A regional stroke rehabilitation service lends equipment to patients at home. It needs a powered trainer that moves a paralysed left foot at the ankle and the toes, to keep both joints from stiffening. The patient lies or sits with the leg up on a couch, for half an hour twice a day, often with one untrained helper. Ankle and toes must move independently. The therapist sets range, speed and force for each patient, and the range limits must hold even if the electronics fail. One press must cut the drives, and the helper must be able to free the ankle from its drive without tools.

We need 40 a year, at a middle price. A small sheet-metal workshop will build them. It has no budget for moulds or press tools, and one fitter does the assembly.

The trainer runs indoors from our 24 V, 3 A medical mains adapter (IEC 60601-1, 5.5 × 2.1 mm plug).

| Item | Target or limit |
|---|---|
| Foot, heel to ball | 175 to 200 mm, up to 1.5 kg |
| Width at ball / ankle bones | up to 100 / 75 mm |
| Calf | about 100 mm across |
| Ankle axis | 66 mm above the bare sole |
| Toe joints | 125 mm ahead of the ankle axis, 16 mm above the sole |
| Ankle travel | 20° up, 30° down, each within 1° |
| Ankle stretch | 10 N m anywhere in the range, at most 5°/s |
| Toe travel | 60°, at most 20°/s |
| Toe drive | 1 N m |
| Calf spasm / toe cramp | 40 / 4 N m without damage |
| Helper's pull | 100 N |
| Mass without adapter | 2 kg |
| Overall width | 420 mm |
| Power | 12 W |
| Gaps that close in use | 25 mm or more (ISO 13854), or too narrow for a finger |

# The design

**Two joints, two very different torques**

The ankle sets the scale. It must deliver 10 N m to the calf after carrying its own weights. A 1.5 kg foot about 60 mm from the axis takes 0.9 N m. I allow 1.3 N m for the carrier and toe parts, so the drive needs about 12.5 N m with some friction. The toes need 1 N m. The spasm is worse than any driven load: 40 N m over the 125 mm to the ball of the foot is 320 N.

One motor with a link between the joints would be lighter, but ankle and toes would then move together. I use two drives.

A gearmotor on the ankle axis would need more than ten times the toe drive's torque, would sit beside the ankle bone, and could be back-driven by a spasm. A linear actuator behind the calf uses a lever instead. I buy one with 90 mm stroke, 165 to 255 mm between eyes, and 150 N rated push. With its pins 113 and 201 mm from the ankle axis, the lever runs from 86 mm with the foot up to 113 mm with it down. That gives 13 to 17 N m, at 6 mm/s or 3 to 4°/s. Its self-locking screw holds 500 N, and the spasm and the weights ask 42.2 / 0.0864 = 488 N at the worst end.

For the toes I take a 37 mm spur gearmotor, 506:1, rated 1 N m, and put its shaft on the toe axis. A planetary unit would be about twice as long. With the handle the trainer is 388 mm wide, and another 55 mm would break the 420 limit.

**Holding the foot on its axes**

The sole pad is 4 mm thick, so the ankle axis lies 70 mm above the sole plate and the toe axis 20 mm above it. The sole plate is one 4 mm blank of 5052 with two ears, a heel stop and a wing for the motor post. Bolted ears would simplify the blank but put joints in the spasm's path. Just ahead of the ears the plate is 76 mm wide. Alone it would see 320 × 111 / (76 × 4² / 6) = 175 MPa there, before any slot is cut, against a yield of 193. Thicker plate costs mass everywhere, so I screw a 1.5 mm folded channel, the keel, underneath and cut slots in the plate.

Each ankle pivot is a stainless sleeve in a greased bronze bush. The actuator sits 14 mm outward of the ankle's middle, so the outer ankle plate is 4 mm thick and the inner one 3. Both screw to a 5 mm 6061 stay that arches over the heel and carries the padded calf cuff. Wide holes in the outer plate let the fitter set the distance between the plates.

The toe frame is two 35 × 3 mm flat bars with a 25 mm gap, 212 mm long, crossing in front of the toes. A solid plate would hide the toes from the helper. Four elastic loops hang behind the upper bar at heights that suit the toes, and their tabs come off for washing. If a cramp of 4 N m pulls at 45 mm, that is 89 N. Placed at mid-span on the upper bar alone it gives 89 × 194 / 4 / (28 × 3² / 6) = 103 MPa, well inside 6063-T6's yield of at least 170.

**A cramp must not break the gears**

The gearbox bears 3 N m for moments, and a cramp brings 4. The brass hub therefore drives the frame through a slip clutch. Disc springs press a hexagonal ring with 600 N between two friction washers. At a friction of 0.3 and a mean radius of 5.5 mm it slips at 2 × 0.3 × 600 × 0.0055 = 2 N m. Friction varies, so the fitter shims each clutch to 1.8 to 2.2 N m. That lies above the driver's 1.2 N m limit and below the gearbox's 3.

The frame then turns to a hard stop: two spacers in a curved slot at 17 mm radius, one of which then takes 4 / 0.017 = 235 N. Moving one spacer to a spare hole halves the travel for stiff toes. The far end of the frame runs in a 608 bearing. The near end floats on the hexagon, so small bending errors do not load the gearbox's bush.

The ankle's adjustable stop is a threaded rod beside the actuator, with two pairs of jam nuts that meet a clamp on its tube. A turn moves the limit about 0.3°.

Since the clutch can slip, the motor's encoder cannot know the toe angle. Each joint gets a magnet and an absolute angle chip, so neither needs a homing run.

**Made by one sheet-metal shop**

At forty a year, laser-cut and folded 5052 needs no press tools. Bend radii are at least the sheet's thickness, and holes close to a bend are drilled afterwards. Flat bar and channel are sawn and drilled in jigs. Only the bearing block is milled from solid. The calf rest, sensor holder, sole nose and control housing are sintered in PA12, because their shapes would otherwise need moulds or much milling. Straps are laser-cut webbing with sealed edges.

**Fingers, leads and the couch**

The sole's front is round about the toe axis and the lower bar passes 2 mm outside it, too close for a finger. The crank arm keeps a constant 2 mm from its bearing block. Elsewhere on the trainer itself I aim at 25 mm, which is not reached everywhere. On a 22 mm hub the toe frame's end would pass the motor bracket at 17 mm, so the hub is 31 mm long and the gap is 26. Half a cramp's 89 N then bends the gearbox's 6 mm shaft with 45 × 42 = 1890 N mm, or 90 MPa, and the wear of its bush is to be tested.

A hood over the actuator doubles as the rest on the couch. The clip on the heel's fork sweeps at 126 mm from the ankle axis. A hood whose back lay 147 mm behind that axis would leave it only 21 mm, so the back lies at 152 and the heel clears the couch by 26 mm.

Motor and sensor leads are clamped on both sides of the ankle with a slack loop between. They lead to a hand control with six knobs, a start button and a latching stop. One stop contact opens the bridges' supply. The other drops a relay that disconnects and shorts both motors, without software.

**Assembly and service**

The foot carrier is built first, then the toe frame with its measured clutch, the bearing block, the ankle plates, the cuff and the actuator. The hood follows with four screws, and removing it exposes the range stop. The actuator's lower pin has a pull ring and an R-clip, so the ankle comes free by hand.

**Against the brief**

The changes still asked for here are not in the model that follows, and its release waits for all of them.

- Foot length: to be tested. The heel pad is 188 mm from the toe axis, so a 175 mm foot leaves 13 mm behind its heel, and a 200 mm foot has its toe joints 12 mm ahead of their axis. Other lengths need a sole plate cut to order.
- Widths and calf: met, with a 110 mm sole pad, 84 mm between ear pads and a 100 mm cuff. Axes: met.
- Ankle travel: met by calculation, 19.9° up and 29.9° down; an error of 1 mm in the bought actuator's length shifts an end by 0.5 to 0.7°. The 1° allows about 1.3 mm, so each actuator must be measured. Speed: 4°/s at most at the rated push. Unloaded, the actuator runs faster, so this is to be tested.
- Ankle stretch: not shown yet. 13 N m at the weakest end less 2.2 for weights leaves 0.8 for friction, but weights and friction are estimates. The torque there and the actuator's heating over half an hour are to be tested.
- Limits without electronics: to be tested at the ankle. The jam nuts' clamp grips with 300 N against a push limited to 160 N, but a failed driver might not limit it. Missed at the toes, where only 60° or 30° is held mechanically and finer settings are electronic. The movable spacer must lock at any setting and hold (4 + 2.2) / 0.017 = 365 N there, for a cramp while a failed driver pushes the same way up to the clutch's slip. Both ankle clamps must hold the actuator's stall push, still to be measured.
- Stop and release: met, by the stop's two contacts and the pull pin. Pulling the pin under load is to be tested.
- Settings: range, speed and force have knobs. Force limits the current directly; range and speed need the controller's program, which this design does not include yet.
- Daily use: not shown. At 30 s a full ankle cycle, two half hours make 120 cycles, or 44,000 a year. The drives' life must be asked of their makers.
- Toe travel: met, 60°. Speed: the encoder is to hold it to 20°/s, once that program exists; to be tested.
- Toe drive: met at the shaft, 1 N m. The frame's own weight can take about 0.14 of it. The driver's limit of 1.2 leaves 1.06 for the toes, and the motor's heating there is to be tested.
- Spasm: missed by estimate. The actuator's 500 N exceeds the 488 by too little to rely on, so its hold is to be tested. I also estimate about 195 MPa at the rims of the keel's middle screw holes, which is local yield. The keel needs thicker sheet, to be worked out and tested, still 25 mm clear of the lower bar.
- Cramp: met by calculation; slip torque is measured on every unit.
- Helper's pull: met by calculation, to be tested. At the handle's end, about 95 mm out, 100 N on a 24 × 4 mm strip is 148 MPa. But it also twists the outer ankle plate's neck with 12 N m. A neck of 20 × 4 mm would yield at 12000 / (0.29 × 20 × 4²) = 129 MPa in shear, the limit being 111, so the neck is 30 mm wide and sees 86. An upward pull bends it at 12000 / (30 × 4² / 6) = 150 MPa, against a yield of 193.
- Mass: estimated 1.6 kg. Fasteners and cables could add 0.3, so the first unit must be weighed.
- Width: met, 388 mm.
- Power: met, (0.39 + 0.05) A × 24 V = 10.6 W, and the jack fits the adapter's plug.
- Gaps: missed. At the couch and at the motor bracket 26 mm are left, though the rest can sink into a soft couch by more than the spare 1 mm; how much deeper it must be is to be worked out. But at the hood's open lower end the range stop's nuts close right on to their clamp, and the toe frame's outer end passes the toe sensor's housing at less than 20 mm. The lower bar closes to 25 mm from the keel, with no margin; to be gauged. Both pairs of nuts on the range stop must be enclosed by a soft bellows from the hood to the rod's clamp, as a longer hood would close on that clamp. It has to follow the 90 mm stroke, so its folded length and its fixing are to be worked out. The toe frame's gap at the sensor's housing must be made too narrow for a finger, as the sensor's board alone leaves less than 25 there. That needs a housing shaped to the path of the frame's nuts and screw ends. With the foot up, the outer ankle plate's lower edge stands up to 25 mm behind the ear's rear edge, and it shears past that edge as the foot goes down. The plate's lower rear corner must be cut to a radius of 57 mm about the ankle axis, which leaves 5 mm there, too narrow for a finger, and keeps the 30 mm neck. The inner plate's lower edge shears past its ear too, and needs a new outline or a cover.
- Price: not costed; parts and fitting time must be priced.

Two weaknesses remain. There are four loops, so the smallest toe has none of its own. The motor post hangs below the sole, so nobody may stand on the trainer. Whoever forgets could fall, so a warning to take the trainer off before getting up is printed on the shin strap. Both stay open: the service must still say whether that toe may go without, and whether a warning is enough.

design.py (build123d, millimetres) builds the pieces and their assembly, and ends with product, the parts list, where each made piece names the folder of its shop programs. Its other words: bodies: what moves as one, the first standing still; joins: how the copies of a body hold; joints: a tree, each at 0 in the pose drawn; stops: copies that meet at the end of a range; loops: pins that close a linkage; couples: gears, screws, belts and cables; cables: drawn only; order: each copy with the way it comes from, and how far; show: about six seconds of the product at work; stands: false if it is held, hung or bolted down; mounted: what a wall, door or bench holds; beside: lies by the product; yearly: how many are made in a year; spec: the ratings, loads, sizes and flows of such a product; drives: what moves each axis; tools: tool points with their payload; unit: two parts of one bought reducer or screw. Part 1 of 4:

FILE: design.py
"""Powered ankle and toe trainer for a left foot.

A gearmotor beside the ball of the foot rocks the toe frame, and a linear actuator behind the calf flexes the ankle.
Each has its own angle sensor, its own settable stop, and its own range and force knobs on the hand control.
"""

import math

from build123d import *


# ---- Stock and holes; corners of outlines are (u, v) or (u, v, radius)
SKIN, THIN, THICK, HEAVY = 1.5, 2, 3, 4  # 5052 sheet, each bent at an inside radius of its own thickness or more
SOLE, KEEL = HEAVY, SKIN  # the sole plate, and the channel under it
WEBBING, LIGHT_WEBBING, ELASTIC, TAPE, FOAM, BOARD = 1.5, 1, 1, 1, 4, 1.6  # straps and pads are cut flat and bend in use; they are formed as worn
M3, M4, M5, M6 = 3, 4, 5, 6  # tapped holes, and holes for clinch studs
CLEAR_M3, CLEAR_M4, CLEAR_M5, WIDE_M4 = 3.4, 4.5, 5.1, 5.5  # the M5 is a close fit; the wide hole lets a piece be set
SINK_M3, SINK_M4 = 6.8, 9  # take ISO 10642 heads
PIN, PIN_SINK = 5, 8  # ISO 8752 spring pin, and the countersink round it on the inner upright
STANDOFF_M4, SHIM_D, EYE_PLAY = 7.1, 8, 0.4  # a strap's eye lies round a clinch standoff or a shim ring, on which its washer is clamped
WASHER, BROAD_WASHER, PROUD = 0.8, 1, 1  # thicknesses (the M5 washer is as thick as the broad one), and how far such a standoff or ring stands out
LEAD_IN, EASE = 0.4, 2  # chamfer of a seat, radius of a sheet's corner
RELIEF_WIDTH, RELIEF_DEPTH, RELIEF_ROUND = 3, 2, 1.4  # where a bend ends inside a blank
SLIM_SLOT = 6  # slots that save weight are too narrow for a finger
WALL_REACH = 250  # construction faces reach this far

# ---- Axes
POINTED = 25
ANKLE_OVER_SOLE, TOE_OVER_SOLE, TOE_AHEAD = 70, 20, 125  # for 175 to 200 from heel to ball; for other feet the sole plate is cut to order
TOE_TRAVEL, SHORT_TRAVEL = 60, 30  # from the toes fully bent, as drawn, to straight; and with the stop moved for stiff toes

# ---- Toe frame: y and z from the toe axis
RAIL_LENGTH, RAIL_WIDTH, RAIL_PITCH, RAIL_FACE = 212, 35, 60, -38
FRAME_X, GAP_Z, UPRIGHT = -24, 20, 18
RAIL_BACK = RAIL_FACE + THICK
UPPER_Z, LOWER_Z = GAP_Z + RAIL_PITCH / 2, GAP_Z - RAIL_PITCH / 2
FRAME_TOP, FRAME_BOTTOM = UPPER_Z + RAIL_WIDTH / 2, LOWER_Z - RAIL_WIDTH / 2
INNER_X, OUTER_X = (FRAME_X + side * (RAIL_LENGTH - UPRIGHT) / 2 for side in (-1, 1))
GAP_SCREW_PITCH, LOW_SCREW_INSET = 19, 4
INNER_SCREWS = [(0, GAP_Z + GAP_SCREW_PITCH / 2), (0, GAP_Z - GAP_SCREW_PITCH / 2), (LOW_SCREW_INSET, LOWER_Z)]  # across the upright, up
CLAMP_Z, CORNER_Z = (80, 27), (2, LOWER_Z)  # screws of the outer upright
RAIL_SCREW_PITCH = 15  # countersunk under the uprights
RAIL_SCREW_Z = (UPPER_Z - RAIL_SCREW_PITCH / 2, UPPER_Z + RAIL_SCREW_PITCH / 2)
RAIL_BOLTS = [(x, z) for x in (INNER_X, OUTER_X) for z in RAIL_SCREW_Z]
LOWER_RAIL_BOLTS = [(INNER_X + LOW_SCREW_INSET, LOWER_Z), *((OUTER_X, z) for z in CORNER_Z)]
OUTER_TOP, FINGER_SETBACK, FINGER_RISE, END_ROUND = 92, 8, 8, 6
CORNER_TOP, CORNER_REACH, CORNER_WING = 15, 8, 22
PACKER_PLAY, SPACER_D = 0.3, 9
ARM_INSET, ARM_BOTTOM, ARM_TOP, ARM_BOSS = 8, -20, 63, 13  # the inset runs from the upright's middle to the arm's web
CLAMP_TOP, CLAMP_ROUND = 87, 8
HUB_ARM_SLOTS, CRANK_SLOTS = [((-21, 16), (-21, 39)), ((-11, 15), (-11, 21))], [((-21, 4), (-21, 43)), ((-11, 12), (-11, 32)), ((-1, 14), (-1, 21))]
HUB_X, CRANK_X = INNER_X + ARM_INSET, OUTER_X - ARM_INSET  # the webs' faces toward the frame's ends
HUB_D, HUB_LENGTH = 16, 31  # so long that the frame's end stays 26 from the motor bracket
HUB_HEX, HEX_PLAY, HUB_FLOAT = 13, 0.2, 0.2  # the arm floats on the clutch ring's hexagon and can tilt 1.4 degrees, so the two bearings need not be in line
HEX_LENGTH, LINING, KEY_WASHER = THICK + 2 * HUB_FLOAT, 1, 1.5  # the ring lies between two friction washers and two washers keyed on the hub
DISCS, DISC_THICK, DISC_FITTED = 4, 0.9, 1.1  # DIN 2093 A 16, 1.25 high when free, press with 600 N: the ring slips at 2 N m, and the gearbox bears 3
SPIGOT_D, SPIGOT_FLATS, SPIGOT_THREAD, RING_BORE, DISC_BORE = 8, 6, 11, 8.1, 8.2
CLUTCH_SHIM_D, CLUTCH_SHIM = 14, 1  # DIN 988 shims on the springs set the slip torque: 0.1 to 1.7 thick, chosen at assembly for 1.8 to 2.2 N m
DISC_STACK, CLUTCH_SIDE = DISCS * DISC_FITTED, KEY_WASHER + LINING
SPIGOT_LENGTH, FLATS_FROM = DISC_STACK + CLUTCH_SHIM + 2 * CLUTCH_SIDE + HEX_LENGTH, 4
RING_X = HUB_X - HUB_FLOAT
HUB_SHOULDER = RING_X - CLUTCH_SIDE - CLUTCH_SHIM - DISC_STACK
HUB_BORE_DEPTH, SET_SCREWS = 17, (4.5, 11.5)  # from the motor's end
STOP_DISC, STOP_RADIUS, STOP_D, STOP_SLOT, STOP_LENGTH = 24, 17, 6, 6.6, 6  # two spacers in a slot too narrow for a finger are the toes' hard stops
STRAIGHT_STOP, BENT_STOP = -20, 10  # their angles on the bearing block
TAB_WIDTH, TAB_PITCH, TAB_FIRST = 26, 27, -44
TAB_X = [TAB_FIRST + k * TAB_PITCH for k in range(4)]
TAB_SCREW_Z = (41, 59, 41, 41)
TAB_FRONT, TAB_CURL, TAB_FLARE, TAB_TAIL, LONG_TAB_TAIL = 34, 5, 12, 8, 12
TAB_BACK, RAIL_TAPE = 50, (25, 110)  # the back of each tab closes on hook tape, and comes off for washing
LOOP_WIDTH, LOOP_HEIGHT, LOOP_CORNER, LOOP_GAP = 12, 28, 4, 1
LOOP_Z = (45, 54, 37, 33)  # each loop sits at its toe's length

# ---- Drive: JGB37-520 gearmotor, flange with six M3 on a 31 circle, 6 mm shaft with a flat
MOTOR_X, GEARBOX_D, GEARBOX_LENGTH, BOLT_CIRCLE = -159, 37, 27, 31
CAN_D, CAN_LENGTH = 33, 21
SHAFT_D, SHAFT_FLAT, SHAFT_LENGTH, SHAFT_OFFSET = 6, 5.5, 21, 7
BOSS_D, BOSS_SEAT, BOSS_LENGTH = 12, 12.2, 6
TOE_SPEED, RATED_TORQUE, PEAK_TORQUE = 20, 1, 1.2  # degrees a second at most; N m at 0.15 A, and at the driver's highest limit of 0.17 A
FACE_PLATE, FACE_SEAM, FACE_HOLE = 3, 0.4, 3.5  # the gearbox's front plate, the seam behind it, and the hole in its rim
STAGES = [(0.4, 10, 35)] * 4 + [(0.7, 8, 27)]  # module, pinion's teeth, wheel's teeth
GEAR_ROOM, GEAR_STEP, GEAR_FACE, GEAR_PIN = (-25, -7), 3.5, 2, 1.5
IDLER_CIRCLE, LAST_IDLER_ANGLE = 9, 81
ENCODER_MAGNET, MOTOR_TAGS = 11, 10  # the magnet's diameter, and how far out the tags stand
COVER_START, COVER_STEP, COVER_LENGTH = 8, 22, 47
COVER_D, COVER_TAIL_D, COVER_ROUND = 40, 37.5, 1.5
COVER_RINGS, RING_WIDTH, RING_DEPTH = (27, 31, 35, 39), 1, 0.3
COVER_BORE, COVER_ROOM, COVER_SEAT = GEARBOX_D + 0.3, CAN_D + 0.5, GEARBOX_LENGTH - COVER_START
CORD, GROOVE_D, GROOVE_WIDTH, GROOVE_LEAD = 1.5, CAN_D + 2.4, 2, 0.25  # an O-ring on the can, squeezed by a fifth, holds the cover
COVER_END, OUTLET_D, OUTLET_Z, GROMMET = 2, 4.5, 42.5, 6
BRACKET_NOSE, BRACKET_FRONT, BRACKET_REAR = -22, (-27, 40), (-56, 5)  # y; z from and to at the nose, and at the bend
BRACKET_TOE, BRACKET_ROUND = -128, 3
BRACKET_SLOTS = [((22, -39), (2, -29)), ((-13, 24), (-5, 20))]

# ---- Foot carrier: the sole plate from the ankle axis, what stands on it from the toe axis
EAR_X, EAR_BOSS, EAR_BACK, EAR_FRONT = 46, 12, 34, -14  # 92 between the ears and 84 between their pads
EAR_PAD_WIDTH, EAR_PAD_DROP = 26, 14
SOLE_RELIEF, SOLE_RELIEF_ROUND = (14, 4), 9  # wide and deep, where its bends end under load
HEEL_Y, HEEL_HALF, HEEL_HEIGHT, HEEL_ROUND, HEEL_TAPER = 67, 26, 34, 8, 42  # it stays 25 from the shin frame
HEEL_SHOULDER = (-10, 16)  # its inner corner slopes from this x at the top to this height
SOLE_INNER, SOLE_OUTER, SOLE_SHORT = -65, 60, 23  # beside the crank arm it ends this far behind the toe axis
BALL_REACH, BALL_OUTER = 16, 48  # under the ball of the foot it runs this far past the toe axis
SOLE_STEP, SOLE_FRONT = SOLE_SHORT - TOE_AHEAD, -BALL_REACH - TOE_AHEAD
SOLE_RIM = [(38, -52, 12), (SOLE_OUTER, -72, 4), (SOLE_OUTER, SOLE_STEP, EASE), (BALL_OUTER, SOLE_STEP, EASE), (BALL_OUTER, SOLE_FRONT, EASE), (SOLE_INNER, SOLE_FRONT, EASE)]  # round the forefoot
SOLE_WEB = 4  # between its slots, which are narrow enough for the pad to bridge, and narrowest under the ball
EAR_SLOTS, WING_SLOTS = [((-3, -45), (-3, -18)), ((7, -45), (7, -18))], [((-123, -62), (-106, -58)), ((-95, -54), (-64, -45))]
SOLE_SLOTS = [(-22, 2, 12, -96, -52), (-46, 1, 12, -100, -72), (15, 1, 12, -96, -36), (31, 1, 12, -96, -58), (44, 1, 6, -96, -70),
              (-9, 7, 6, -137, -110), (-58, 1, 6, -137, -106), (-48.5, 1, 6, -128, -106), (31, 1, 6, -128, -110), (41, 1, 6, -137, -110),
              (-28, 1, 8, 0, 22), (28, 1, 8, 0, 22)]  # each row's middle x, its number of slots, their width, y from and to
KEEL_FLAT, KEEL_SPLAY, KEEL_END = 12, 10, 6  # a channel under the sole carries the stretch from the ball to the heel; its legs spread to clear the brake's punch
KEEL_EDGE = [(62, KEEL_END, EASE), (6, 23, 30), (-20, 23, 30), (-97, KEEL_END, EASE)]  # y, length of leg, radius; its front end stays 25 from the lower rail
KEEL_SCREW_Y, KEEL_LEAD = (44, 6, -12, -80), (-46, -6)  # the toe sensor's lead crosses its legs
NOSE_RADIUS, NOSE_LIP, NOSE_TAB, NOSE_SCREW_X, NOSE_SCREW_Y = 33, 3, (2, 12), (-48.5, 31), -9  # about the toe axis, 2 inside the lower rail's path
WING_TOP, WING_LOW, WING_BACK, WING_WIDTH = 10, -10, -62, 58  # its upstand falls from the post toward the foot
PAD_FRONT = -24 - TOE_AHEAD
SOLE_PAD_RIM = [(34, 62, 24), (-34, 62, 24), (-34, -44, 5), (-63, -58, 8), (-63, PAD_FRONT, 4), (47, PAD_FRONT, 4), (47, -70, 6), (34, -60, 5)]
POST_X, POST_Y, POST_WIDTH, POST_THICK, POST_Z = -134, 38, 20, 6, (-59, 61)  # the lower rail stays 25 from it and from the bracket's screws
PLATE_SCREW_Z, TIE_Z, POST_HOLE, POST_HOLE_AT = (27, 41, 56), 12.5, 2.5, (-6, 8)
BRACKET_SCREW_Z, WING_SCREW_Z = (-47, -24), (-7, 4)
STRAP_PLATE = (-139, -80, 15, 65)  # x from, x to, z from, z to
BLOCK_THICK, BLOCK_BOSS = 10, 16  # its nose is round about the toe axis, so no gap closes on it
BLOCK_FILLET, BLOCK_BACK, TOWER_Y, TOWER_TOP, TOWER_ROUND = 6, 50, (40, 46), 45, 3
BLOCK_WINDOW, BLOCK_WINDOW_AT = 12, (38, 6)  # saves weight
BLOCK_X = SOLE_OUTER - BLOCK_THICK / 2
BLOCK_SCREW_Y, BLOCK_THREAD, BLOCK_PIN_Y, BLOCK_PIN_DEPTH = (29, 45), 11, 37, 7
BEARING_BORE, BEARING_D, BEARING_WIDTH = 8, 22, 7  # 608 ball bearing
BEARING_SEAT, BEARING_SHOULDER = BEARING_D - 0.01, 18  # an M7 seat whose shoulder touches the outer ring only
COLLAR_D, COLLAR, JOURNAL_LENGTH = 11, CRANK_X - THICK - SOLE_OUTER, BEARING_WIDTH - 0.2
CRANK_GUARD, GUARD_SWEEP, GUARD_SCREW_Z = (-11, 27, 21, 52), 70, (29, 40)  # x from, x to, z from, z to; the radius of its edge
FOREFOOT_Y, FOREFOOT_WIDTH, FOREFOOT_TOP, FOREFOOT_SCREW = (17, 35), 20, 24, (26, 2)  # the strap's middle over the foot and under the sole
FOREFOOT_START, FOREFOOT_RADII, FOREFOOT_TAIL = -10, (16, 20, 2), 48
SIDE_STRAP_TOP, SIDE_STRAP_WIDTH, SIDE_STRAP_LEAN, SIDE_STRAP_HEM = (-96, 68), 28, 21, 22
SIDE_STRAP_SEAM, SIDE_STRAP_FOOT, SIDE_STRAP_BELLY = (-12, 3), 10, (-65, 29, 20)
INSTEP_WIDTH, INSTEP_REACH, INSTEP_DROP, INSTEP_RISE, INSTEP_SKEW = 30, 43, 14, 10, 16
INSTEP_CORNER, INSTEP_TAIL, INSTEP_SCREW = 34, 52, (19, -46)  # the screws sit low in the ears, far from the ankle bones
JOG_Y, JOG_RADIUS, JOG_ANGLE = 34, 6, 25  # where strap and tongue rise from the ears on to their pads
INSTEP_LAP, TONGUE_END = (70, 30), 11  # degrees by which strap and tongue each go round the other's corner; the tongue's round end
HOOK_TAPE, HOOK_PATCH, PATCH_AT = (25, 40), (20, 25), (-90.5, 51.5)

# ---- Ankle pivots, both alike: a sleeve, thread-locked on a clinch stud, runs greased in a flanged bush
PIVOT_D, PIVOT_PLAY = 10, 0.1  # the press fit closes the bush by 0.03
BUSH_D, BUSH_PRESS, BUSH_LENGTH, BUSH_CHAMFER = 12, 0.05, 5.5, 0.3
BUSH_FLANGE_D, BUSH_FLANGE, BUSH_MOUTH = 16, 1, BUSH_D + 2 * LEAD_IN
SLEEVE_HEAD_D, SLEEVE_HEAD, SLEEVE_FLATS, SLEEVE_LENGTH = 15, 4.5, 13, BUSH_LENGTH + 0.2
MAGNET_D, MAGNET_THICK, MAGNET_POCKET, MAGNET_SUNK = 6, 3, 6.1, 1  # magnetised across its diameter

# ---- Toe sensor, on the frame's side of the clutch: x as on the toe frame, y along the holder, which passes over the one stop that is never moved
NUT_FLATS, NUT_LENGTH = 10, 9  # the bearing bolt's nut carries the magnet
TOE_BOARD, TOE_BOARD_X, TOE_PADS, BOARD_SLOT = (18, 14), 79, 6, 2  # the chip lies 1.3 from the magnet
HOOD_X, HOOD_WALL, HOOD_LEDGE, HOOD_PLAY = (74.5, 83.5), 1.5, 1, 0.3  # a hole round the magnet centres it
NECK_X, NECK_WIDTH, NECK_POST, LEAD_TIE = (70.5, 75.5), 8, (28, 34), 23
HOLDER_FOOT, HOLDER_SCREW, HOLDER_BOSS = 4, (38, 8), 5

# ---- Ankle drive: a bought actuator between two forks; its lengths run from the eye of its case
CLOSED, STROKE = 165, 90  # between its eyes; the stroke is the ankle's hard limit, 30 degrees down to 20 up
STROKE_SPEED, RATED_PUSH, PEAK_PUSH = 6, 150, 160  # mm a second, which is 3 to 4 degrees; N at 0.2 A, and at the driver's highest limit of 0.22 A
EYE_D, EYE_WIDTH, ROD_D, TUBE, TUBE_END = 12, 15.6, 9, 13, 128
HEAD_WIDTH, HEAD_SPAN, DRIVE_OFFSET, DRIVE_END = 20, (13, 29), 17, 75  # its gear head, and the motor beside the tube
RAM_NUT, RAM_SPAN, RAM_PLAY = 10, (14, 34), 0.1  # the nut's side, and where it stands when closed
FORK_WIDTH, FORK_LEG, FORK_HEIGHT, FORK_TAPER = 20, 40, 26, 10  # sawn from channel with 2 mm walls
FORK_REACH, FORK_PITCH, FORK_PIN, FORK_HOLE, CLIP_WIRE = 30, 14, 5, 5.1, 1
HEEL_FORK_Z, TOP_FORK_Z = -51, 171

# ---- Range stop: a threaded rod moves with the actuator's rod, and two pairs of jam nuts on it meet a clamp on the tube. A turn is 0.3 degrees; drawn wide open
CLAMP_THICK, CLAMP_WALL, CLAMP_EAR, CLAMP_EYE, CLAMP_SLIT = 6, 3, 6, 4, 1
CAP_SCREW_Y = {width: (width + CLAMP_EAR) / 2 for width in (TUBE, ROD_D)}
TUBE_CLAMP_Z, ROD_CLAMP_Z, LIMIT_OFFSET, LIMIT_LENGTH, JAM_NUT = 112, 144, 14, 135, 2.4

# ---- Shin frame: from the ankle axis
PLATE_X = EAR_X + SOLE + BUSH_FLANGE  # the ankle plates' inner faces
PLATE_FRONT, PLATE_BOSS, PLATE_NOSE, OUTER_FRONT = -14, 11, 20, 15  # the inner and the outer flange begin at the fronts; the ankle strap turns in at the noses
INNER_LIP, OUTER_LIP = (-70, -30, PLATE_BOSS), (77, -55, -17)  # the plates' front flanges: x of the edge, z from, z to
INNER_ARM, OUTER_ARM, NOSE_TOP = (14, 58), (20, 60), 42  # z from and to at the rear corners
INNER_WEB, OUTER_WEB = [(27, -24, 6), (51, -4, 12)], [(38, OUTER_LIP[1], 6), (54, -4, 30)]  # their rear edges; the outer one leaves a neck of 30 above the handle
INNER_DIP, OUTER_DIP = (48, NOSE_TOP, 20), (58, 48, 12)  # their top edges stay under the cuff
INNER_SLOTS = [((29, 20), (29, 33)), ((32, -7), (32, 10)), ((58, 22), (58, 35)), ((19, -4), (19, 2))]
OUTER_SLOTS = [((29, 22), (50, 22)), ((29, 33), (56, 33))]
TAB_END, STAY_SCREW_X = 33, 40  # the plates' rear flanges are screwed on the stay's two arms; wide holes in the outer one set their distance
INNER_STAY_Z, OUTER_STAY_Z = (22, 51), (31, 53)
ARCH_Z, ARCH_X, ARM_END = 31, (-38, -15, 35, 43), 46  # the stay arches over the heel: x where its lower edge rises and falls again
CALF_X, CALF_Y = 14, 8  # the calf lies outward of the ankle
PAD_RADIUS, PAD_THICK, PAD_FLAT = 60, 10, 30
PAD_Z, PAD_BACK_Z, PAD_CREST = (35, 168), (54, 190), 24  # it rises behind the calf to a crest of this half width
PAD_INNER_EDGE = [(-47, PAD_Z[0] - 2, 1.5), (8, 48, 12), (-12, PAD_Z[1], 12)]  # the opening down the shin
PAD_OUTER_EDGE = [(27, PAD_Z[1], 12), (14, PAD_Z[0], 9), (31, PAD_Z[0], 16)]
PAD_VENT_X = (16, 36)  # behind the shell's windows
SHELL_Z, SHELL_WRAP, SHELL_ROUND = (57, 186), 70, 6
SHELL_STUD_Z = (66.5, TOP_FORK_Z - FORK_PITCH / 2, TOP_FORK_Z + FORK_PITCH / 2)  # the lowest lies between the shin strap and the path of the tube clamp
SHELL_EDGE, SHELL_WINDOW_X, SHELL_WINDOW_Z = (50, 64, 158), (16, 43), ((72, 112), (120, 160))  # a wing's x, lower and upper corner, and its windows, seen from behind
SHELL, SHELL_GAP = SKIN, 2  # the shin strap passes between shell and stay
STAY_Y = CALF_Y + PAD_RADIUS + SHELL + SHELL_GAP
STAY_WIDTH, STAY_THICK, STAY_WAIST, STAY_TOP = 40, 5, 24, 185  # its lower edge stays 25 from a full heel
STAY_SLOTS = [((-4, 41), (22, 41)), ((6, 51), (16, 51)), ((CALF_X, 80), (CALF_X, 126))]
STAY_FLARE, STAY_LUG = (71, 84), 5  # z where it narrows to its waist, and half the height of the lugs for the calf rest
STAY_BACK = STAY_Y + STAY_THICK
REST_SCREW_X, REST_SCREW_Z, REST_EAR = 15, (66, 152), (26.5, 67)  # the range stop stands before the lower outer corner, whose screw sits in an ear outside the cheek
REST_HALF, REST_WALL, REST_FLANGE, REST_MOUTH, REST_BACK, REST_Z, REST_ACCESS = 21, 1.2, 4, 22, 152, (61, 158), 8.5
REST_RIB, REST_FOOT = (4.5, 1.6), 11  # the ribs that brace its cheeks on its legs, wide at the stay and high, and the height of its feet
REST_SKIRT = [(STAY_BACK + 8, REST_Z[0]), (STAY_BACK + 8, 39, 2), (98, 52, 10), (REST_BACK, 52)]  # it stays 25 from the heel's fork and the range stop's rod clamp
VENT, VENT_PITCH, VENTS = 6, 10, (3, 30, (110, 118))  # too narrow for a finger; number, length, middle
LEG_ROOT, LEG_TIP, LEG_REACH, LEG_WIDTH, LEG_DEPTH = 100, -45, (95, 70), 5, (13, 5)  # the legs reach past the trainer's centre of mass, which lies on the motor's side
SHIN_STRAP_Z, SHIN_STRAP_WIDTH, SHIN_STRAP_TILT = 99, 56, 6
SHIN_STRAP_WRAP, SHIN_STRAP_TAIL, SHIN_STRAP_LAP = 140, 30, 2  # degrees round the front, straight on, and outside the inner end
SHIN_STRAP_END, SHIN_STRAP_PEAK, SHIN_STRAP_RISE = -18, (-24, 140, EASE), -54  # the inner end, whose corner stands above the band
ANKLE_STRAP_WIDTH, ANKLE_STRAP_TILT, ANKLE_STRAP_SLANT, ANKLE_STRAP_RADII = 25, 5, 12, (6, 40)  # it turns in at the plates' noses, and round the shin
ANKLE_STRAP_SCREW, ANKLE_STRAP_LEG, ANKLE_STRAP_REACH, ANKLE_STRAP_ENDS = (45, 29), 27, 98, (10, 22)  # lengths run from the screw
HANDLE_ROOT, HANDLE_WIDTH, HANDLE_RISE, HANDLE_LENGTH, HANDLE_HEEL = (77, -25), 24, 19, 86, 17
HANDLE_SET, HANDLE_BEND, HANDLE_RETURN = 15, 5, 12  # degrees swept forward; the radius and the length of the bent end
HANDLE_SCREWS, HANDLE_SLOT = [(63, -33), (70, -25), (68, -46)], 11  # the lowest sits in a slot
SENSOR_STANDOFF, SENSOR_SPACER = 14, 18
SENSOR_BOARD, SENSOR_SCREWS, SENSOR_HOLE = (-10, 26, -22, 22), [(-3, -16), (19, -16)], 4.3  # y and z
SENSOR_SOCKET_Z = {"toe": 1.5, "ankle": 14}  # the toe sensor's lead ends here, and one cable takes both signals on
GUARD_X, GUARD_Z = (-PLATE_X - SENSOR_STANDOFF - BOARD - SENSOR_SPACER - SKIN, -60), (-23, 32)
GUARD_BACK = 28

# ---- Hand control: from the middle of its floor; the leads leave toward -y
BOX_WIDTH, BOX_LENGTH, BOX_DEPTH, BOX_WALL, BOX_CORNER, BOX_AT = 82, 136, 26, 2, 6, (70, 245)
LID_THICK, LID_LIP, LID_PLAY, LID_SCREW_PITCH = 2, 2, 0.4, (73, 127)
BOX_BOSS, PILOT, PILOT_DEPTH = 7, 2.3, 8.5  # for 2.9 tapping screws
BOARD_SIZE, BOARD_Y, BOARD_POST, BOARD_SCREW_PITCH, BOARD_HOLE = (72, 80), -7, 8, (64, 44), 3.2
LEAD_X, GLAND_Z, GLAND_HOLE, JACK_HOLE = {"motor": 22, "actuator": 0, "sensor": -22}, 14, 12.4, 8.4  # M12 cable glands
PANEL_X = {"supply": -22, "stop": 0, "panel": 22}
PANEL_HOLES = {"stop": (0, 52, 16.2), "start": (26, 54, 7.4), "lamp": (19, 44, 3.4)}  # in the lid: x, y, diameter
KNOBS = {"ankle up": (-20, 14), "ankle down": (0, 14), "ankle force": (20, 14), "toe bend": (-20, -6), "speed": (0, -6), "toe force": (20, -6)}  # on the board
KNOB_D, KNOB_HEIGHT, KNOB_HOLE, KNOB_PRESS, POT_SHAFT, POT_FLAT, POT_HEIGHT = 12, 12, 7, 0.03, 6, 4.5, 25
POT_LUG, POT_LUG_SLOT = (4.4, -0.5), (2.1, 1.8)  # the board's slots for a potentiometer's two lugs
TICKS, TICK_SWEEP, TICK_CIRCLE, TICK_SIZE, TICK_DEPTH = 7, 270, 8, (2.4, 0.8), 0.5
SOCKET_PITCH, SOCKET_LENGTH, SOCKET_HEIGHT = 2.5, 11.5, 6.1  # JST XH, side entry
WAYS = {"actuator": 2, "panel": 3, "sensor": 4, "stop": 5, "motor": 6}  # no two plugs on the board are alike
SUPPLY_PITCH, SUPPLY_PINS, SUPPLY_HOLE, SUPPLY_SOCKET = 3.96, 13.4, 1.7, (7.9, 15.4, 8.5)  # JST VH, side entry; its pins stand back from its mouth
CABLE_D, WIRE_D = 3.5, 1.3
CLIP_SIZE, CLIP_PITCH, CLIP_GRIP, CLIP_BOSS = (8, 16, 6), 9, 3, 8  # a clip's two grooves are shallower than a cable, so its screw squeezes the jackets
EAR_CLIP, STAY_CLIP, WEB_CLIP, REST_CLIP = (4, -57), (-22, 41), (51, 8), (112, 139)  # on the inner ear, the calf stay, the inner ankle plate and the calf rest

SHIN_ROWS = [(9, 0, -1, 37, 44), (36, 3, 2, 37, 42), (70, 10, 5, 43, 44), (100, 13, 7, 47, 48), (125, CALF_X, CALF_Y, 49.5, 49.7)]  # z, x, y, half width, half depth
FOOT_ROWS = [(62, -14, 14, -36, 11), (50, -25, 25, -26, 17), (25, -31, 31, -15, 20), (0, -32, 32, -10, 20), (-22, -32, 32, -8, 20), (-44, -37, 33, -8, 21),
             (-64, -56, 37, -12, 22), (-78, -62, 40, -18, 21), (-92, -63, 41, -25, 19), (-105, -62, 42, -30, 17), (-119, -61, 43, -33, 15)]  # y, x from, x to, top, corner
SHIN_TOP, ANKLE_BONE, BALL_X, BALL_RADIUS, TOE_RADII = 215, (38, 41), (-62, 46), 15.5, (10.5, 9.5, 9, 8.5)


def polar(radius, angle):
    return Vector(radius, 0).rotate(Axis.Z, angle)


def pointed(length):
    """How far the foot points down, in degrees, when the actuator is so long."""
    spread = math.acos((HEEL_PIN.length**2 + TOP_PIN.length**2 - length**2) / (2 * HEEL_PIN.length * TOP_PIN.length))
    return math.degrees(math.atan2(TOP_PIN.Y, TOP_PIN.X) - math.atan2(HEEL_PIN.Y, HEEL_PIN.X) - spread)


# ---- The drives as drawn
TOE_AXIS = Vector(-TOE_AHEAD, TOE_OVER_SOLE - ANKLE_OVER_SOLE)
HEEL_PIN, TOP_PIN = Vector(HEEL_Y + SOLE + FORK_REACH, HEEL_FORK_Z), Vector(STAY_BACK + FORK_REACH, TOP_FORK_Z)
RAM_RUN = HEEL_PIN.rotate(Axis.Z, POINTED) - TOP_PIN
RAM_OUT = RAM_RUN.length - CLOSED
STOP_HOLES = [polar(STOP_RADIUS, angle) for angle in (STRAIGHT_STOP, BENT_STOP, BENT_STOP + TOE_TRAVEL - SHORT_TRAVEL)]
MOTOR_CENTRE = polar(SHAFT_OFFSET, -POINTED)
MOTOR_SCREWS = [MOTOR_CENTRE + polar(BOLT_CIRCLE / 2, 30 - POINTED + 60 * k) for k in range(6)]
IDLERS = [polar(IDLER_CIRCLE, LAST_IDLER_ANGLE - 60 * k) for k in (3, 2, 1, 0)]
SOLE_THREADS = [*((0, y) for y in KEEL_SCREW_Y), *((x, NOSE_SCREW_Y - TOE_AHEAD) for x in NOSE_SCREW_X)]
KEEL_LEGS = {way: Pos(way * KEEL_FLAT / 2, 0, -2 * KEEL) * Rot(0, -way * KEEL_SPLAY, 0) for way in (1, -1)}  # on the axes of its bends
HOLDER_HOLE = Vector(HOLDER_SCREW).rotate(Axis.Z, STRAIGHT_STOP)
STAY_SCREWS = [*((-STAY_SCREW_X, z) for z in INNER_STAY_Z), *((STAY_SCREW_X, z) for z in OUTER_STAY_Z)]
REST_SCREWS = [(-REST_SCREW_X, REST_SCREW_Z[0]), (-REST_SCREW_X, REST_SCREW_Z[1]), (REST_SCREW_X, REST_SCREW_Z[1]), REST_EAR]

# ---- Where the links stand
CORNER_TIP = TOE_AXIS + Vector(RAIL_FACE - 3 * THIN - CORNER_REACH, FRAME_BOTTOM - THIN)  # the lowest point
ANKLE = Pos(0, 0, -CORNER_TIP.rotate(Axis.Z, POINTED).Y)
FOOT = ANKLE * Rot(POINTED, 0, 0)
TOE = FOOT * Pos(0, TOE_AXIS.X, TOE_AXIS.Y)
MOTOR = TOE * Pos(MOTOR_X, 0, 0) * Rot(-POINTED, 0, 0) * Pos(0, SHAFT_OFFSET, 0) * Plane.YZ.location
INSTEP = ANKLE * Rot(-INSTEP_RISE, 0, 0) * Pos(0, 0, -INSTEP_DROP)
ANKLE_STRAP = ANKLE * Pos(0, *ANKLE_STRAP_SCREW) * Rot(ANKLE_STRAP_TILT, 0, 0)
ACTUATOR = ANKLE * Plane((CALF_X, TOP_PIN.X, TOP_PIN.Y), (-1, 0, 0), (0, RAM_RUN.X, RAM_RUN.Y)).location
BOX = Pos(*BOX_AT) * Rot(0, 0, -90)
CONTROL = BOX * Pos(0, BOARD_Y, BOX_WALL + BOARD_POST)
SENSOR = ANKLE * Pos(-PLATE_X - SENSOR_STANDOFF - BOARD, 0, 0) * Plane.YZ.location
HOLDER = TOE * Rot(STRAIGHT_STOP, 0, 0)
RAM_END = ACTUATOR * Pos(0, 0, RAM_OUT)


# ---- Sketch helpers
def front(y):
    """Sketch plane (x, z) at y; it extrudes toward the toes."""
    return Plane.XZ.offset(-y)


def side(x):
    """Sketch plane (y, z) at x; it extrudes toward +x."""
    return Plane.YZ.offset(x)


def level(z):
    return Plane.XY.offset(z)


def outline(*corners):
    """A face through corners (u, v) or (u, v, radius)."""
    face = Face(Wire.make_polygon([corner[:2] for corner in corners]))
    for u, v, *radius in corners:
        if radius:
            face = face.fillet_2d(radius[0], [face.vertices().sort_by_distance((u, v, 0))[0]])
    return face


def oblong(u0, u1, v0, v1, radius):
    return outline((u0, v0, radius), (u1, v0, radius), (u1, v1, radius), (u0, v1, radius))


def lug(start, *bosses, end):
    """A face from a straight root (end to start), anticlockwise round bosses (centre, radius)."""
    stations = [(Vector(start), 0), *((Vector(centre), radius) for centre, radius in bosses), (Vector(end), 0)]
    flanks = []
    for (a, ra), (b, rb) in zip(stations, stations[1:]):
        out = (b - a).normalized().rotate(Axis.Z, -math.degrees(math.acos((ra - rb) / (b - a).length)))
        flanks.append(Edge.make_line(a + out * ra, b + out * rb))
    crowns = [Edge.make_tangent_arc(a @ 1, a % 1, b @ 0) for a, b in zip(flanks, flanks[1:])]
    return Face(Wire([*flanks, *crowns, Edge.make_line(end, start)]))


def course(start, heading, *run):
    """A line of straights (length) and arcs (radius, angle; + turns left)."""
    here, edges = Vector(start), []
    for step in run:
        if isinstance(step, tuple):
            radius, angle = math.copysign(*step), step[1]
            centre = here + polar(radius, heading + 90)
            edges.append(Edge.make_three_point_arc(*(centre + polar(radius, heading - 90 + angle * f) for f in (0, 0.5, 1))))
            heading += angle
        else:
            edges.append(Edge.make_line(here, here + polar(step, heading)))
        here = edges[-1] @ 1
    return edges


def bent(thickness, start, heading, *run):
    """The section of a strip along a course whose radii are the inside ones. It lies to the left, or to the right if thickness is negative."""
    near, far = (course(Vector(start) + polar(shift, heading + 90), heading, *[(step[0] + abs(thickness) * (step[1] * way > 0), step[1]) if isinstance(step, tuple) else step for step in run])
                 for shift, way in ((0, thickness), (thickness, -thickness)))
    return Face(Wire([*near, *far, Edge.make_line(near[0] @ 0, far[0] @ 0), Edge.make_line(near[-1] @ 1, far[-1] @ 1)]))


def wrapped(edges, window, view=front):
    """The faces of an upright wall along a course, trimmed to a window as seen from the front or from the side."""
    plane = view(0).offset(-WALL_REACH)
    prism = Solid.extrude(plane * window, plane.z_dir * 2 * WALL_REACH)
    return [face for edge in edges for face in (Face.extrude(Pos(0, 0, -WALL_REACH) * edge, (0, 0, 2 * WALL_REACH)) & prism).faces()]


def pairs(x, heights):
    return [(way * x, z) for z in heights for way in (-1, 1)]


def turned(*profile):
    """The half section (radius, z) of a turned piece, on the XZ plane."""
    return Plane.XZ * outline(*profile)


def holes(diameter, *centres):
    return [Pos(*tuple(centre)[:2]) * Face(Wire.make_circle(diameter / 2)) for centre in centres]


def slots(width, *runs):
    """Faces with round ends about two points each."""
    return [Face(Wire(Edge.make_line(*run)).offset_2d(width / 2)) for run in runs]


# ---- Toe frame
def make_upper_rail():
    with BuildPart() as rail:
        with BuildSketch(Plane.XZ):
            Rectangle(RAIL_LENGTH, RAIL_WIDTH)
            add(holes(STANDOFF_M4, *[(x - FRAME_X, z - UPPER_Z) for x, z in zip(TAB_X, TAB_SCREW_Z)]), mode=Mode.SUBTRACT)
        extrude(amount=-THICK)
        with Locations(Plane.XZ), Locations([(x - FRAME_X, z - UPPER_Z) for x, z in RAIL_BOLTS]):
            CounterSinkHole(CLEAR_M3 / 2, SINK_M3 / 2, counter_sink_angle=90)
    return rail.part


def make_lower_rail():
    with BuildPart() as rail:
        with BuildSketch(Plane.XZ):
            Rectangle(RAIL_LENGTH, RAIL_WIDTH)
            add(holes(CLEAR_M4, *[(x - FRAME_X, z - LOWER_Z) for x, z in LOWER_RAIL_BOLTS]), mode=Mode.SUBTRACT)
        extrude(amount=-THICK)
    return rail.part


def make_inner_upright():
    """Its top steps back over the upper rail into a finger grip."""
    with BuildPart() as upright:
        with BuildSketch(side(-UPRIGHT / 2)):
            add(bent(THICK, (0, FRAME_BOTTOM), 90, FRAME_TOP - FRAME_BOTTOM, (THICK, -90), FINGER_SETBACK, (THICK, 90), FINGER_RISE))
        extrude(amount=UPRIGHT)
        fillet(upright.edges().filter_by(Axis.Y).group_by(Axis.Z)[-1], END_ROUND)
        fillet(upright.edges().filter_by(Axis.Y).group_by(Axis.Z)[0], EASE)
        with BuildSketch(Plane.XZ):
            add(holes(CLEAR_M4, *INNER_SCREWS))
        extrude(amount=THICK, mode=Mode.SUBTRACT)
        with Locations(front(-THICK)), Locations((0, GAP_Z)):
            CounterSinkHole(PIN / 2, PIN_SINK / 2, THICK, 90)
    return upright.part


def make_outer_upright():
    half = UPRIGHT / 2
    with BuildPart() as upright:
        with BuildSketch(Plane.XZ):
            add(lug((half, FRAME_BOTTOM), ((0, OUTER_TOP - half), half), end=(-half, FRAME_BOTTOM)))
            add(holes(CLEAR_M4, *[(0, z) for z in CLAMP_Z + CORNER_Z]), mode=Mode.SUBTRACT)
        extrude(amount=THIN)
    return upright.part


def make_corner_foot():
    """The frame's outer corner rests on it when the trainer is put down."""
    half, fold, root = UPRIGHT / 2, FRAME_BOTTOM + THIN, -2 * THIN
    wing, toe = -half - RELIEF_WIDTH, root - CORNER_REACH
    with BuildPart() as foot:
        with BuildSketch(Plane.XZ):
            add(outline((-half, fold), (half, fold), (half, CORNER_TOP, END_ROUND), (-half, CORNER_TOP, END_ROUND)))
            add(holes(CLEAR_M4, *[(0, z) for z in CORNER_Z]), mode=Mode.SUBTRACT)
        extrude(amount=THIN)
        with BuildSketch(side(-half)):
            add(bent(-THIN, (0, fold), -90, (THIN, -90)))
        extrude(amount=UPRIGHT)
        with BuildSketch(level(FRAME_BOTTOM)):
            add(outline((half, root), (-half, root), (-half, root - THIN / 2), (wing, root - THIN / 2), (wing, THIN / 2, 1), (-CORNER_WING, THIN / 2, 1.5), (wing, toe, END_ROUND), (half, toe, 4)))
        extrude(amount=-THIN)
    return foot.part


def make_packer():
    """Fills the gap between the rails under the inner upright, and sets their distance."""
    height = RAIL_PITCH - RAIL_WIDTH - PACKER_PLAY
    with BuildPart() as packer:
        with BuildSketch(Plane.XZ):
            Rectangle(UPRIGHT, height)
            with GridLocations(0, height, 1, 2):
                SlotCenterToCenter(height - GAP_SCREW_PITCH, CLEAR_M4, rotation=90, mode=Mode.SUBTRACT)
            Circle(PIN / 2, mode=Mode.SUBTRACT)
        extrude(amount=-THICK)
    return packer.part


def make_rail_spacer():
    with BuildPart() as spacer:
        Cylinder(SPACER_D / 2, THICK, align=(Align.CENTER, Align.CENTER, Align.MIN))
        Hole(CLEAR_M4 / 2)
    return spacer.part


def make_hub_arm():
    """Lies behind the rails at their inner end, and reaches back to the hub; x from the upright's middle."""
    half, fold, root = UPRIGHT / 2, ARM_INSET - THICK, RAIL_BACK + 2 * THICK
    with BuildPart() as arm:
        with BuildSketch(front(RAIL_BACK)):
            add(outline((-half, ARM_BOTTOM, EASE), (half, ARM_BOTTOM, EASE), (half, -RELIEF_WIDTH, 1), (fold - RELIEF_DEPTH, -RELIEF_WIDTH, RELIEF_ROUND),
                        (fold - RELIEF_DEPTH, 0, RELIEF_ROUND), (fold, 0), (fold, ARM_TOP), (-half, ARM_TOP, EASE)))
            add(holes(CLEAR_M4, *INNER_SCREWS) + holes(PIN, (0, GAP_Z)) + holes(CLEAR_M3, *[(0, z) for z in RAIL_SCREW_Z]), mode=Mode.SUBTRACT)
        extrude(amount=-THICK)
        with BuildSketch():
            add(bent(THICK, (fold, RAIL_BACK), 0, (THICK, 90)))
        extrude(amount=ARM_TOP)
        with BuildSketch(side(ARM_INSET)):
            add(lug((root, 0), ((0, 0), ARM_BOSS), end=(root, ARM_TOP)))
            RegularPolygon((HUB_HEX + HEX_PLAY) / 2, 6, major_radius=False, mode=Mode.SUBTRACT)
            add(slots(SLIM_SLOT, *HUB_ARM_SLOTS), mode=Mode.SUBTRACT)
        extrude(amount=THICK)
    return arm.part


def make_crank_arm():
    """Clamps the rails' outer ends from behind, and carries the bearing sleeve and the stops' slot; x from the upright's middle."""
    half, fold, root, notch = UPRIGHT / 2, THICK - ARM_INSET, RAIL_BACK + 2 * THICK, ARM_TOP + RELIEF_WIDTH
    short = math.degrees((STOP_SLOT - STOP_D) / 2 / STOP_RADIUS)
    with BuildPart() as arm:
        with BuildSketch(front(RAIL_BACK)):
            add(outline((fold, ARM_BOTTOM), (half, ARM_BOTTOM, EASE), (half, CLAMP_TOP, CLAMP_ROUND), (-half, CLAMP_TOP, CLAMP_ROUND), (-half, notch, 1),
                        (fold + RELIEF_DEPTH, notch, RELIEF_ROUND), (fold + RELIEF_DEPTH, ARM_TOP, RELIEF_ROUND), (fold, ARM_TOP)))
            add(holes(CLEAR_M4, *[(0, z) for z in CLAMP_Z + CORNER_Z]) + holes(CLEAR_M3, *[(0, z) for z in RAIL_SCREW_Z]), mode=Mode.SUBTRACT)
        extrude(amount=-THICK)
        with BuildSketch(level(ARM_BOTTOM)):
            add(bent(-THICK, (fold, RAIL_BACK), 180, (THICK, -90)))
        extrude(amount=ARM_TOP - ARM_BOTTOM)
        with BuildSketch(side(-ARM_INSET)):
            add(lug((root, ARM_BOTTOM), ((0, 0), STOP_DISC), end=(root, ARM_TOP)))
            add(holes(CLEAR_M5, (0, 0)) + slots(SLIM_SLOT, *CRANK_SLOTS), mode=Mode.SUBTRACT)
            SlotArc(Edge.make_circle(STOP_RADIUS, start_angle=STRAIGHT_STOP - TOE_TRAVEL + short, end_angle=BENT_STOP - short), STOP_SLOT, mode=Mode.SUBTRACT)
        extrude(amount=-THICK)
    return arm.part


def make_hub():
    """Takes the gearmotor's 6 mm shaft."""
    with BuildPart() as hub:
        Cylinder(HUB_D / 2, HUB_LENGTH, align=(Align.CENTER, Align.CENTER, Align.MAX))
        chamfer(hub.edges().filter_by(GeomType.CIRCLE), LEAD_IN)
        Cylinder(SPIGOT_D / 2, SPIGOT_LENGTH, align=(Align.CENTER, Align.CENTER, Align.MIN))
        chamfer(hub.edges().sort_by(Axis.Z)[-1], LEAD_IN)
        with BuildSketch(level(FLATS_FROM)), GridLocations(0, SPIGOT_FLATS + SPIGOT_D, 1, 2):
            Rectangle(SPIGOT_D, SPIGOT_D)
        extrude(amount=SPIGOT_LENGTH, mode=Mode.SUBTRACT)
        with Locations(Plane((0, 0, -HUB_LENGTH), z_dir=(0, 0, -1))):
            CounterSinkHole(SHAFT_D / 2, SHAFT_D / 2 + LEAD_IN, HUB_BORE_DEPTH, 90)
        with Locations((0, 0, SPIGOT_LENGTH)):
            Hole(M4 / 2, SPIGOT_THREAD)
        with Locations(front(-HUB_D / 2)), Locations([(0, z - HUB_LENGTH) for z in SET_SCREWS]):
            Cylinder(M5 / 2, HUB_D / 2, align=(Align.CENTER, Align.CENTER, Align.MAX), mode=Mode.SUBTRACT)
    return hub.part


def make_clutch_ring():
    """A slice of hexagon bar that drives the hub arm, and slips on the hub when the toes cramp."""
    with BuildPart() as clutch:
        with BuildSketch():
            RegularPolygon(HUB_HEX / 2, 6, major_radius=False)
        extrude(amount=HEX_LENGTH)
        Hole(RING_BORE / 2)
    return clutch.part


def make_key_washer():
    """Turns with the hub's flats, so that the clutch slips on its friction washers only."""
    with BuildPart() as washer:
        with BuildSketch() as bore:
            Circle(DISC_BORE / 2)
            Rectangle(HUB_D, SPIGOT_FLATS + HEX_PLAY, mode=Mode.INTERSECT)
        Cylinder(HUB_D / 2, KEY_WASHER, align=(Align.CENTER, Align.CENTER, Align.MIN))
        extrude(bore.sketch, KEY_WASHER, mode=Mode.SUBTRACT)
    return washer.part


def make_bearing_sleeve():
    """Journal for the 608 bearing; z = 0 lies on the crank arm."""
    seat, end = BEARING_BORE / 2, COLLAR + JOURNAL_LENGTH
    with BuildPart() as sleeve:
        revolve(turned((0, 0), (COLLAR_D / 2, 0), (COLLAR_D / 2, COLLAR), (seat, COLLAR), (seat, end - LEAD_IN), (seat - LEAD_IN, end), (0, end)), Axis.Z)
        Hole(CLEAR_M5 / 2)
    return sleeve.part


def make_magnet_nut():
    """Nut of the bearing bolt, from hexagon bar; its pocket takes the toe sensor's magnet."""
    with BuildPart() as part:
        with BuildSketch():
            RegularPolygon(NUT_FLATS / 2, 6, major_radius=False)
        extrude(amount=NUT_LENGTH)
        with Locations((0, 0, NUT_LENGTH)):
            CounterBoreHole(M5 / 2, MAGNET_POCKET / 2, MAGNET_SUNK)
    return part.part


def tab(screw_z, tail):
    """Elastic folded over the upper rail and its hook tape; the origin is on the rail's top front edge."""
    with BuildPart() as part:
        with BuildSketch(side(-TAB_WIDTH / 2)):
            add(bent(-ELASTIC, (THICK + TAPE, -TAB_BACK), 90, TAB_BACK, ((THICK + TAPE) / 2, 180), TAB_FRONT, (TAB_CURL, -TAB_FLARE), tail))
        extrude(amount=TAB_WIDTH)
        with BuildSketch(Plane.XZ):
            add(holes(STANDOFF_M4 + EYE_PLAY, (0, screw_z - FRAME_TOP)))
        extrude(amount=ELASTIC, mode=Mode.SUBTRACT)
    return part.part


def make_toe_tab():
    return tab(TAB_SCREW_Z[0], TAB_TAIL)


def make_long_toe_tab():
    return tab(TAB_SCREW_Z[1], LONG_TAB_TAIL)


def make_toe_loop():
    """Both ends are sewn to the back of a tab before that is fitted."""
    half = TAB_WIDTH / 2
    end, wall = half - LOOP_CORNER - ELASTIC - LOOP_GAP / 2, LOOP_HEIGHT - half - LOOP_CORNER - ELASTIC
    with BuildPart() as loop:
        with BuildSketch():
            add(bent(ELASTIC, (LOOP_GAP / 2, 0), 0, end, (LOOP_CORNER, 90), wall, (half - ELASTIC, 180), wall, (LOOP_CORNER, 90), end))
        extrude(amount=LOOP_WIDTH)
    return loop.part


# ---- Foot carrier
def heel_outline(inset, low):
    """The heel stop or its pad as seen from the front, from the sole up."""
    half, top, (x, z), corner = HEEL_HALF - inset, HEEL_HEIGHT - inset, HEEL_SHOULDER, HEEL_ROUND - inset
    return outline((-half, low), (half, low), (half, top, corner), (x, top, corner), (-half, z, corner))

def make_sole_plate():
    """One blank with two ears, a heel stop and a wing for the motor post; the origin is on the ankle axis."""
    top, fold, heel = -ANKLE_OVER_SOLE, EAR_X - SOLE, HEEL_Y - SOLE
    (wide, deep), wing_face = SOLE_RELIEF, POST_Y + POST_THICK - TOE_AHEAD
    wing_fold, wing_out = wing_face + 2 * SOLE, POST_X - POST_WIDTH / 2
    wing_in, waist = wing_out + WING_WIDTH, fold - deep
    flank = [(HEEL_HALF, heel), (waist, HEEL_TAPER, HEEL_ROUND), (waist, EAR_BACK, deep - 0.1), (fold, EAR_BACK), (fold, EAR_FRONT), (waist, EAR_FRONT, deep - 0.1)]
    wing = [(SOLE_INNER, wing_fold + deep, SOLE_RELIEF_ROUND), (wing_in, wing_fold + deep, deep - 0.1), (wing_in, wing_fold), (wing_out, wing_fold), (wing_out, WING_BACK, END_ROUND),
            (SOLE_INNER, EAR_FRONT - wide, HEEL_ROUND), (-waist, EAR_FRONT - wide, SOLE_RELIEF_ROUND)]
    with BuildPart() as plate:
        with BuildSketch(level(top)):
            add(outline(*flank, *SOLE_RIM, *wing, *[(-x, *rest) for x, *rest in reversed(flank)]))
            add(holes(CLEAR_M4, *[(BLOCK_X, y - TOE_AHEAD) for y in BLOCK_SCREW_Y]) + holes(PIN, (BLOCK_X, BLOCK_PIN_Y - TOE_AHEAD)), mode=Mode.SUBTRACT)
            add(holes(M4, *SOLE_THREADS) + slots(SLIM_SLOT, *WING_SLOTS), mode=Mode.SUBTRACT)
            for x, count, width, start, end in SOLE_SLOTS:
                with Locations((x, (start + end) / 2)), GridLocations(width + SOLE_WEB, 0, count, 1):
                    SlotOverall(end - start, width, rotation=90, mode=Mode.SUBTRACT)
        extrude(amount=-SOLE)
        for way in (-1, 1):
            with BuildSketch(front(EAR_BACK)):
                add(bent(-way * SOLE, (way * fold, top), 90 - way * 90, (SOLE, way * 90)))
            extrude(amount=EAR_BACK - EAR_FRONT)
            with BuildSketch(side(way * EAR_X)):
                add(lug((EAR_BACK, top + SOLE), ((0, 0), EAR_BOSS), end=(EAR_FRONT, top + SOLE)))
                add(holes(M5, (0, 0)) + holes(STANDOFF_M4, INSTEP_SCREW) + slots(SLIM_SLOT, *EAR_SLOTS), mode=Mode.SUBTRACT)
            extrude(amount=way * SOLE)
        with Locations(side(-EAR_X)), Locations(EAR_CLIP):
            Hole(M3 / 2, SOLE)
        with BuildSketch(side(-HEEL_HALF)):
            add(bent(-SOLE, (heel, top), 0, (SOLE, 90)))
        extrude(amount=2 * HEEL_HALF)
        with BuildSketch(front(HEEL_Y)), Locations((0, top)):
            add(heel_outline(0, SOLE))
        extrude(amount=-SOLE)
        with Locations(front(HEEL_Y)), Locations((CALF_X, HEEL_FORK_Z)), GridLocations(0, FORK_PITCH, 1, 2):
            CounterSinkHole(CLEAR_M4 / 2, SINK_M4 / 2, SOLE, 90)
        with BuildSketch(side(wing_out)):
            add(bent(SOLE, (wing_fold, top), 180, (SOLE, -90)))
        extrude(amount=WING_WIDTH)
        with BuildSketch(front(wing_face)), Locations((0, TOE_AXIS.Y)):
            root = SOLE - TOE_OVER_SOLE
            add(outline((wing_out, root), (wing_in, root), (wing_in, WING_LOW, END_ROUND), (wing_out + POST_WIDTH, WING_TOP, END_ROUND), (wing_out, WING_TOP, EASE)))
            add(holes(CLEAR_M4, *[(POST_X, z) for z in WING_SCREW_Z]), mode=Mode.SUBTRACT)
        extrude(amount=-SOLE)
    return plate.part


def make_keel():
    """Screwed under the sole plate, it is the beam between the ball of the foot and the heel's fork; z = 0 lies on the plate."""
    back, ahead = KEEL_EDGE[0][0], KEEL_EDGE[-1][0]
    with BuildPart() as keel:
        for way, leg in KEEL_LEGS.items():
            with BuildSketch(front(back)):
                add(bent(-way * KEEL, (0, 0), 90 - way * 90, KEEL_FLAT / 2, (KEEL, way * (KEEL_SPLAY - 90))))
            extrude(amount=back - ahead)
            with BuildSketch(Plane(leg * side(way * KEEL).location)):
                add(outline((ahead, 0), (back, 0), *[(y, -length, radius) for y, length, radius in KEEL_EDGE]))
                add(holes(OUTLET_D, KEEL_LEAD), mode=Mode.SUBTRACT)
            extrude(amount=way * KEEL)
        with Locations([(0, y) for y in KEEL_SCREW_Y]):
            Hole(CLEAR_M4 / 2, KEEL)
    return keel.part


def make_sole_nose():
    """Rounds off the sole plate so closely to the lower rail that no finger gets between; the origin is on the toe axis."""
    top, (thick, width), pad = -TOE_OVER_SOLE, NOSE_TAB, PAD_FRONT + TOE_AHEAD
    under = top - SOLE
    with BuildPart() as nose:
        with BuildSketch(side(SOLE_INNER)):
            add(outline((-BALL_REACH, top), (pad, top), (pad, top + NOSE_LIP), (-NOSE_RADIUS, top + NOSE_LIP), (-NOSE_RADIUS, under - thick),
                        (width - BALL_REACH, under - thick), (width - BALL_REACH, under), (-BALL_REACH, under)))
            Circle(NOSE_RADIUS, mode=Mode.INTERSECT)
            fillet(vertices().sort_by(Axis.X)[0], 1)
        extrude(amount=BALL_OUTER - SOLE_INNER)
        with Locations([(x, NOSE_SCREW_Y, under) for x in NOSE_SCREW_X]):
            Hole(CLEAR_M4 / 2, thick)
    return nose.part


def make_sole_pad():
    with BuildPart() as pad:
        with BuildSketch():
            add(outline(*SOLE_PAD_RIM))
        extrude(amount=FOAM)
    return pad.part


def make_heel_pad():
    inset = 1
    with BuildPart() as pad:
        with BuildSketch(Plane.XZ):
            add(heel_outline(inset, FOAM + inset))
        extrude(amount=FOAM)
    return pad.part


def make_ear_pad():
    """Cushions an ankle bone; the origin is on the ankle axis."""
    with BuildPart() as pad:
        with BuildSketch(Plane.YZ), Locations((0, -EAR_PAD_DROP / 2)):
            SlotCenterToCenter(EAR_PAD_DROP, EAR_PAD_WIDTH, rotation=90)
        extrude(amount=FOAM)
    return pad.part


def make_motor_post():
    with BuildPart() as post:
        with BuildSketch(Plane.XZ):
            with Locations((0, sum(POST_Z) / 2)):
                Rectangle(POST_WIDTH, POST_Z[1] - POST_Z[0])
            add(holes(M4, *[(0, z) for z in BRACKET_SCREW_Z + WING_SCREW_Z + PLATE_SCREW_Z]) + holes(POST_HOLE, POST_HOLE_AT), mode=Mode.SUBTRACT)
        extrude(amount=-POST_THICK)
    return post.part


def make_motor_bracket():
    """The origin is where the shaft leaves the gearbox's face. Its two wide holes let the shaft be lined up with the bearing."""
    fold, (low, high) = POST_Y - 2 * THICK, BRACKET_REAR
    with BuildPart() as bracket:
        with BuildSketch(Plane.YZ):
            add(outline((fold, low), (fold, high), (BRACKET_NOSE, BRACKET_FRONT[1], BRACKET_ROUND), (BRACKET_NOSE, BRACKET_FRONT[0], BRACKET_ROUND)))
            add(holes(BOSS_SEAT, (0, 0)) + holes(CLEAR_M3, *MOTOR_SCREWS) + slots(SLIM_SLOT, *BRACKET_SLOTS), mode=Mode.SUBTRACT)
        extrude(amount=THICK)
        with BuildSketch(level(low)):
            add(bent(-THICK, (0, fold), 90, (THICK, -90), BRACKET_TOE - MOTOR_X - 2 * THICK))
        extrude(amount=high - low)
        fillet(bracket.edges().filter_by(Axis.Y).group_by(Axis.X)[-1], BRACKET_ROUND)
        with Locations(front(POST_Y)), Locations([(POST_X - MOTOR_X, z) for z in BRACKET_SCREW_Z]):
            Hole(WIDE_M4 / 2, THICK)
    return bracket.part


def make_motor_cover():
    """Slides over the gearbox on to an O-ring, and closes the motor's terminals; z = 0 is its mouth."""
    bore, room, seat, groove = COVER_BORE / 2, COVER_ROOM / 2, COVER_SEAT, GROOVE_D / 2
    with BuildPart() as cover:
        revolve(turned((bore + LEAD_IN, 0), (COVER_D / 2, 0), (COVER_D / 2, -COVER_STEP), (COVER_TAIL_D / 2, -COVER_STEP), (COVER_TAIL_D / 2, -COVER_LENGTH, COVER_ROUND), (0, -COVER_LENGTH),
                       (0, COVER_END - COVER_LENGTH), (room, COVER_END - COVER_LENGTH), (room, -seat - GROOVE_WIDTH), (groove, -seat - GROOVE_WIDTH), (groove, -seat - GROOVE_LEAD),
                       (groove + GROOVE_LEAD, -seat), (bore, -seat), (bore, -LEAD_IN)), Axis.Z)
        with BuildSketch(Plane.XZ):
            with Locations([(COVER_TAIL_D / 2, -z) for z in COVER_RINGS]):
                Rectangle(2 * RING_DEPTH, RING_WIDTH)
        revolve(axis=Axis.Z, mode=Mode.SUBTRACT)
        with Locations(side(COVER_TAIL_D / 2)), Locations((0, -OUTLET_Z)):
            Hole(OUTLET_D / 2, 4)  # cable outlet
    return cover.part


def make_strap_plate():
    """The side strap's hook tape sticks on it; x from the post's middle."""
    x0, x1, z0, z1 = STRAP_PLATE
    with BuildPart() as plate:
        with BuildSketch(Plane.XZ):
            add(oblong(x0 - POST_X, x1 - POST_X, z0, z1, EASE))
            add(holes(CLEAR_M4, *[(0, z) for z in PLATE_SCREW_Z]), mode=Mode.SUBTRACT)
        extrude(amount=SKIN)
    return plate.part
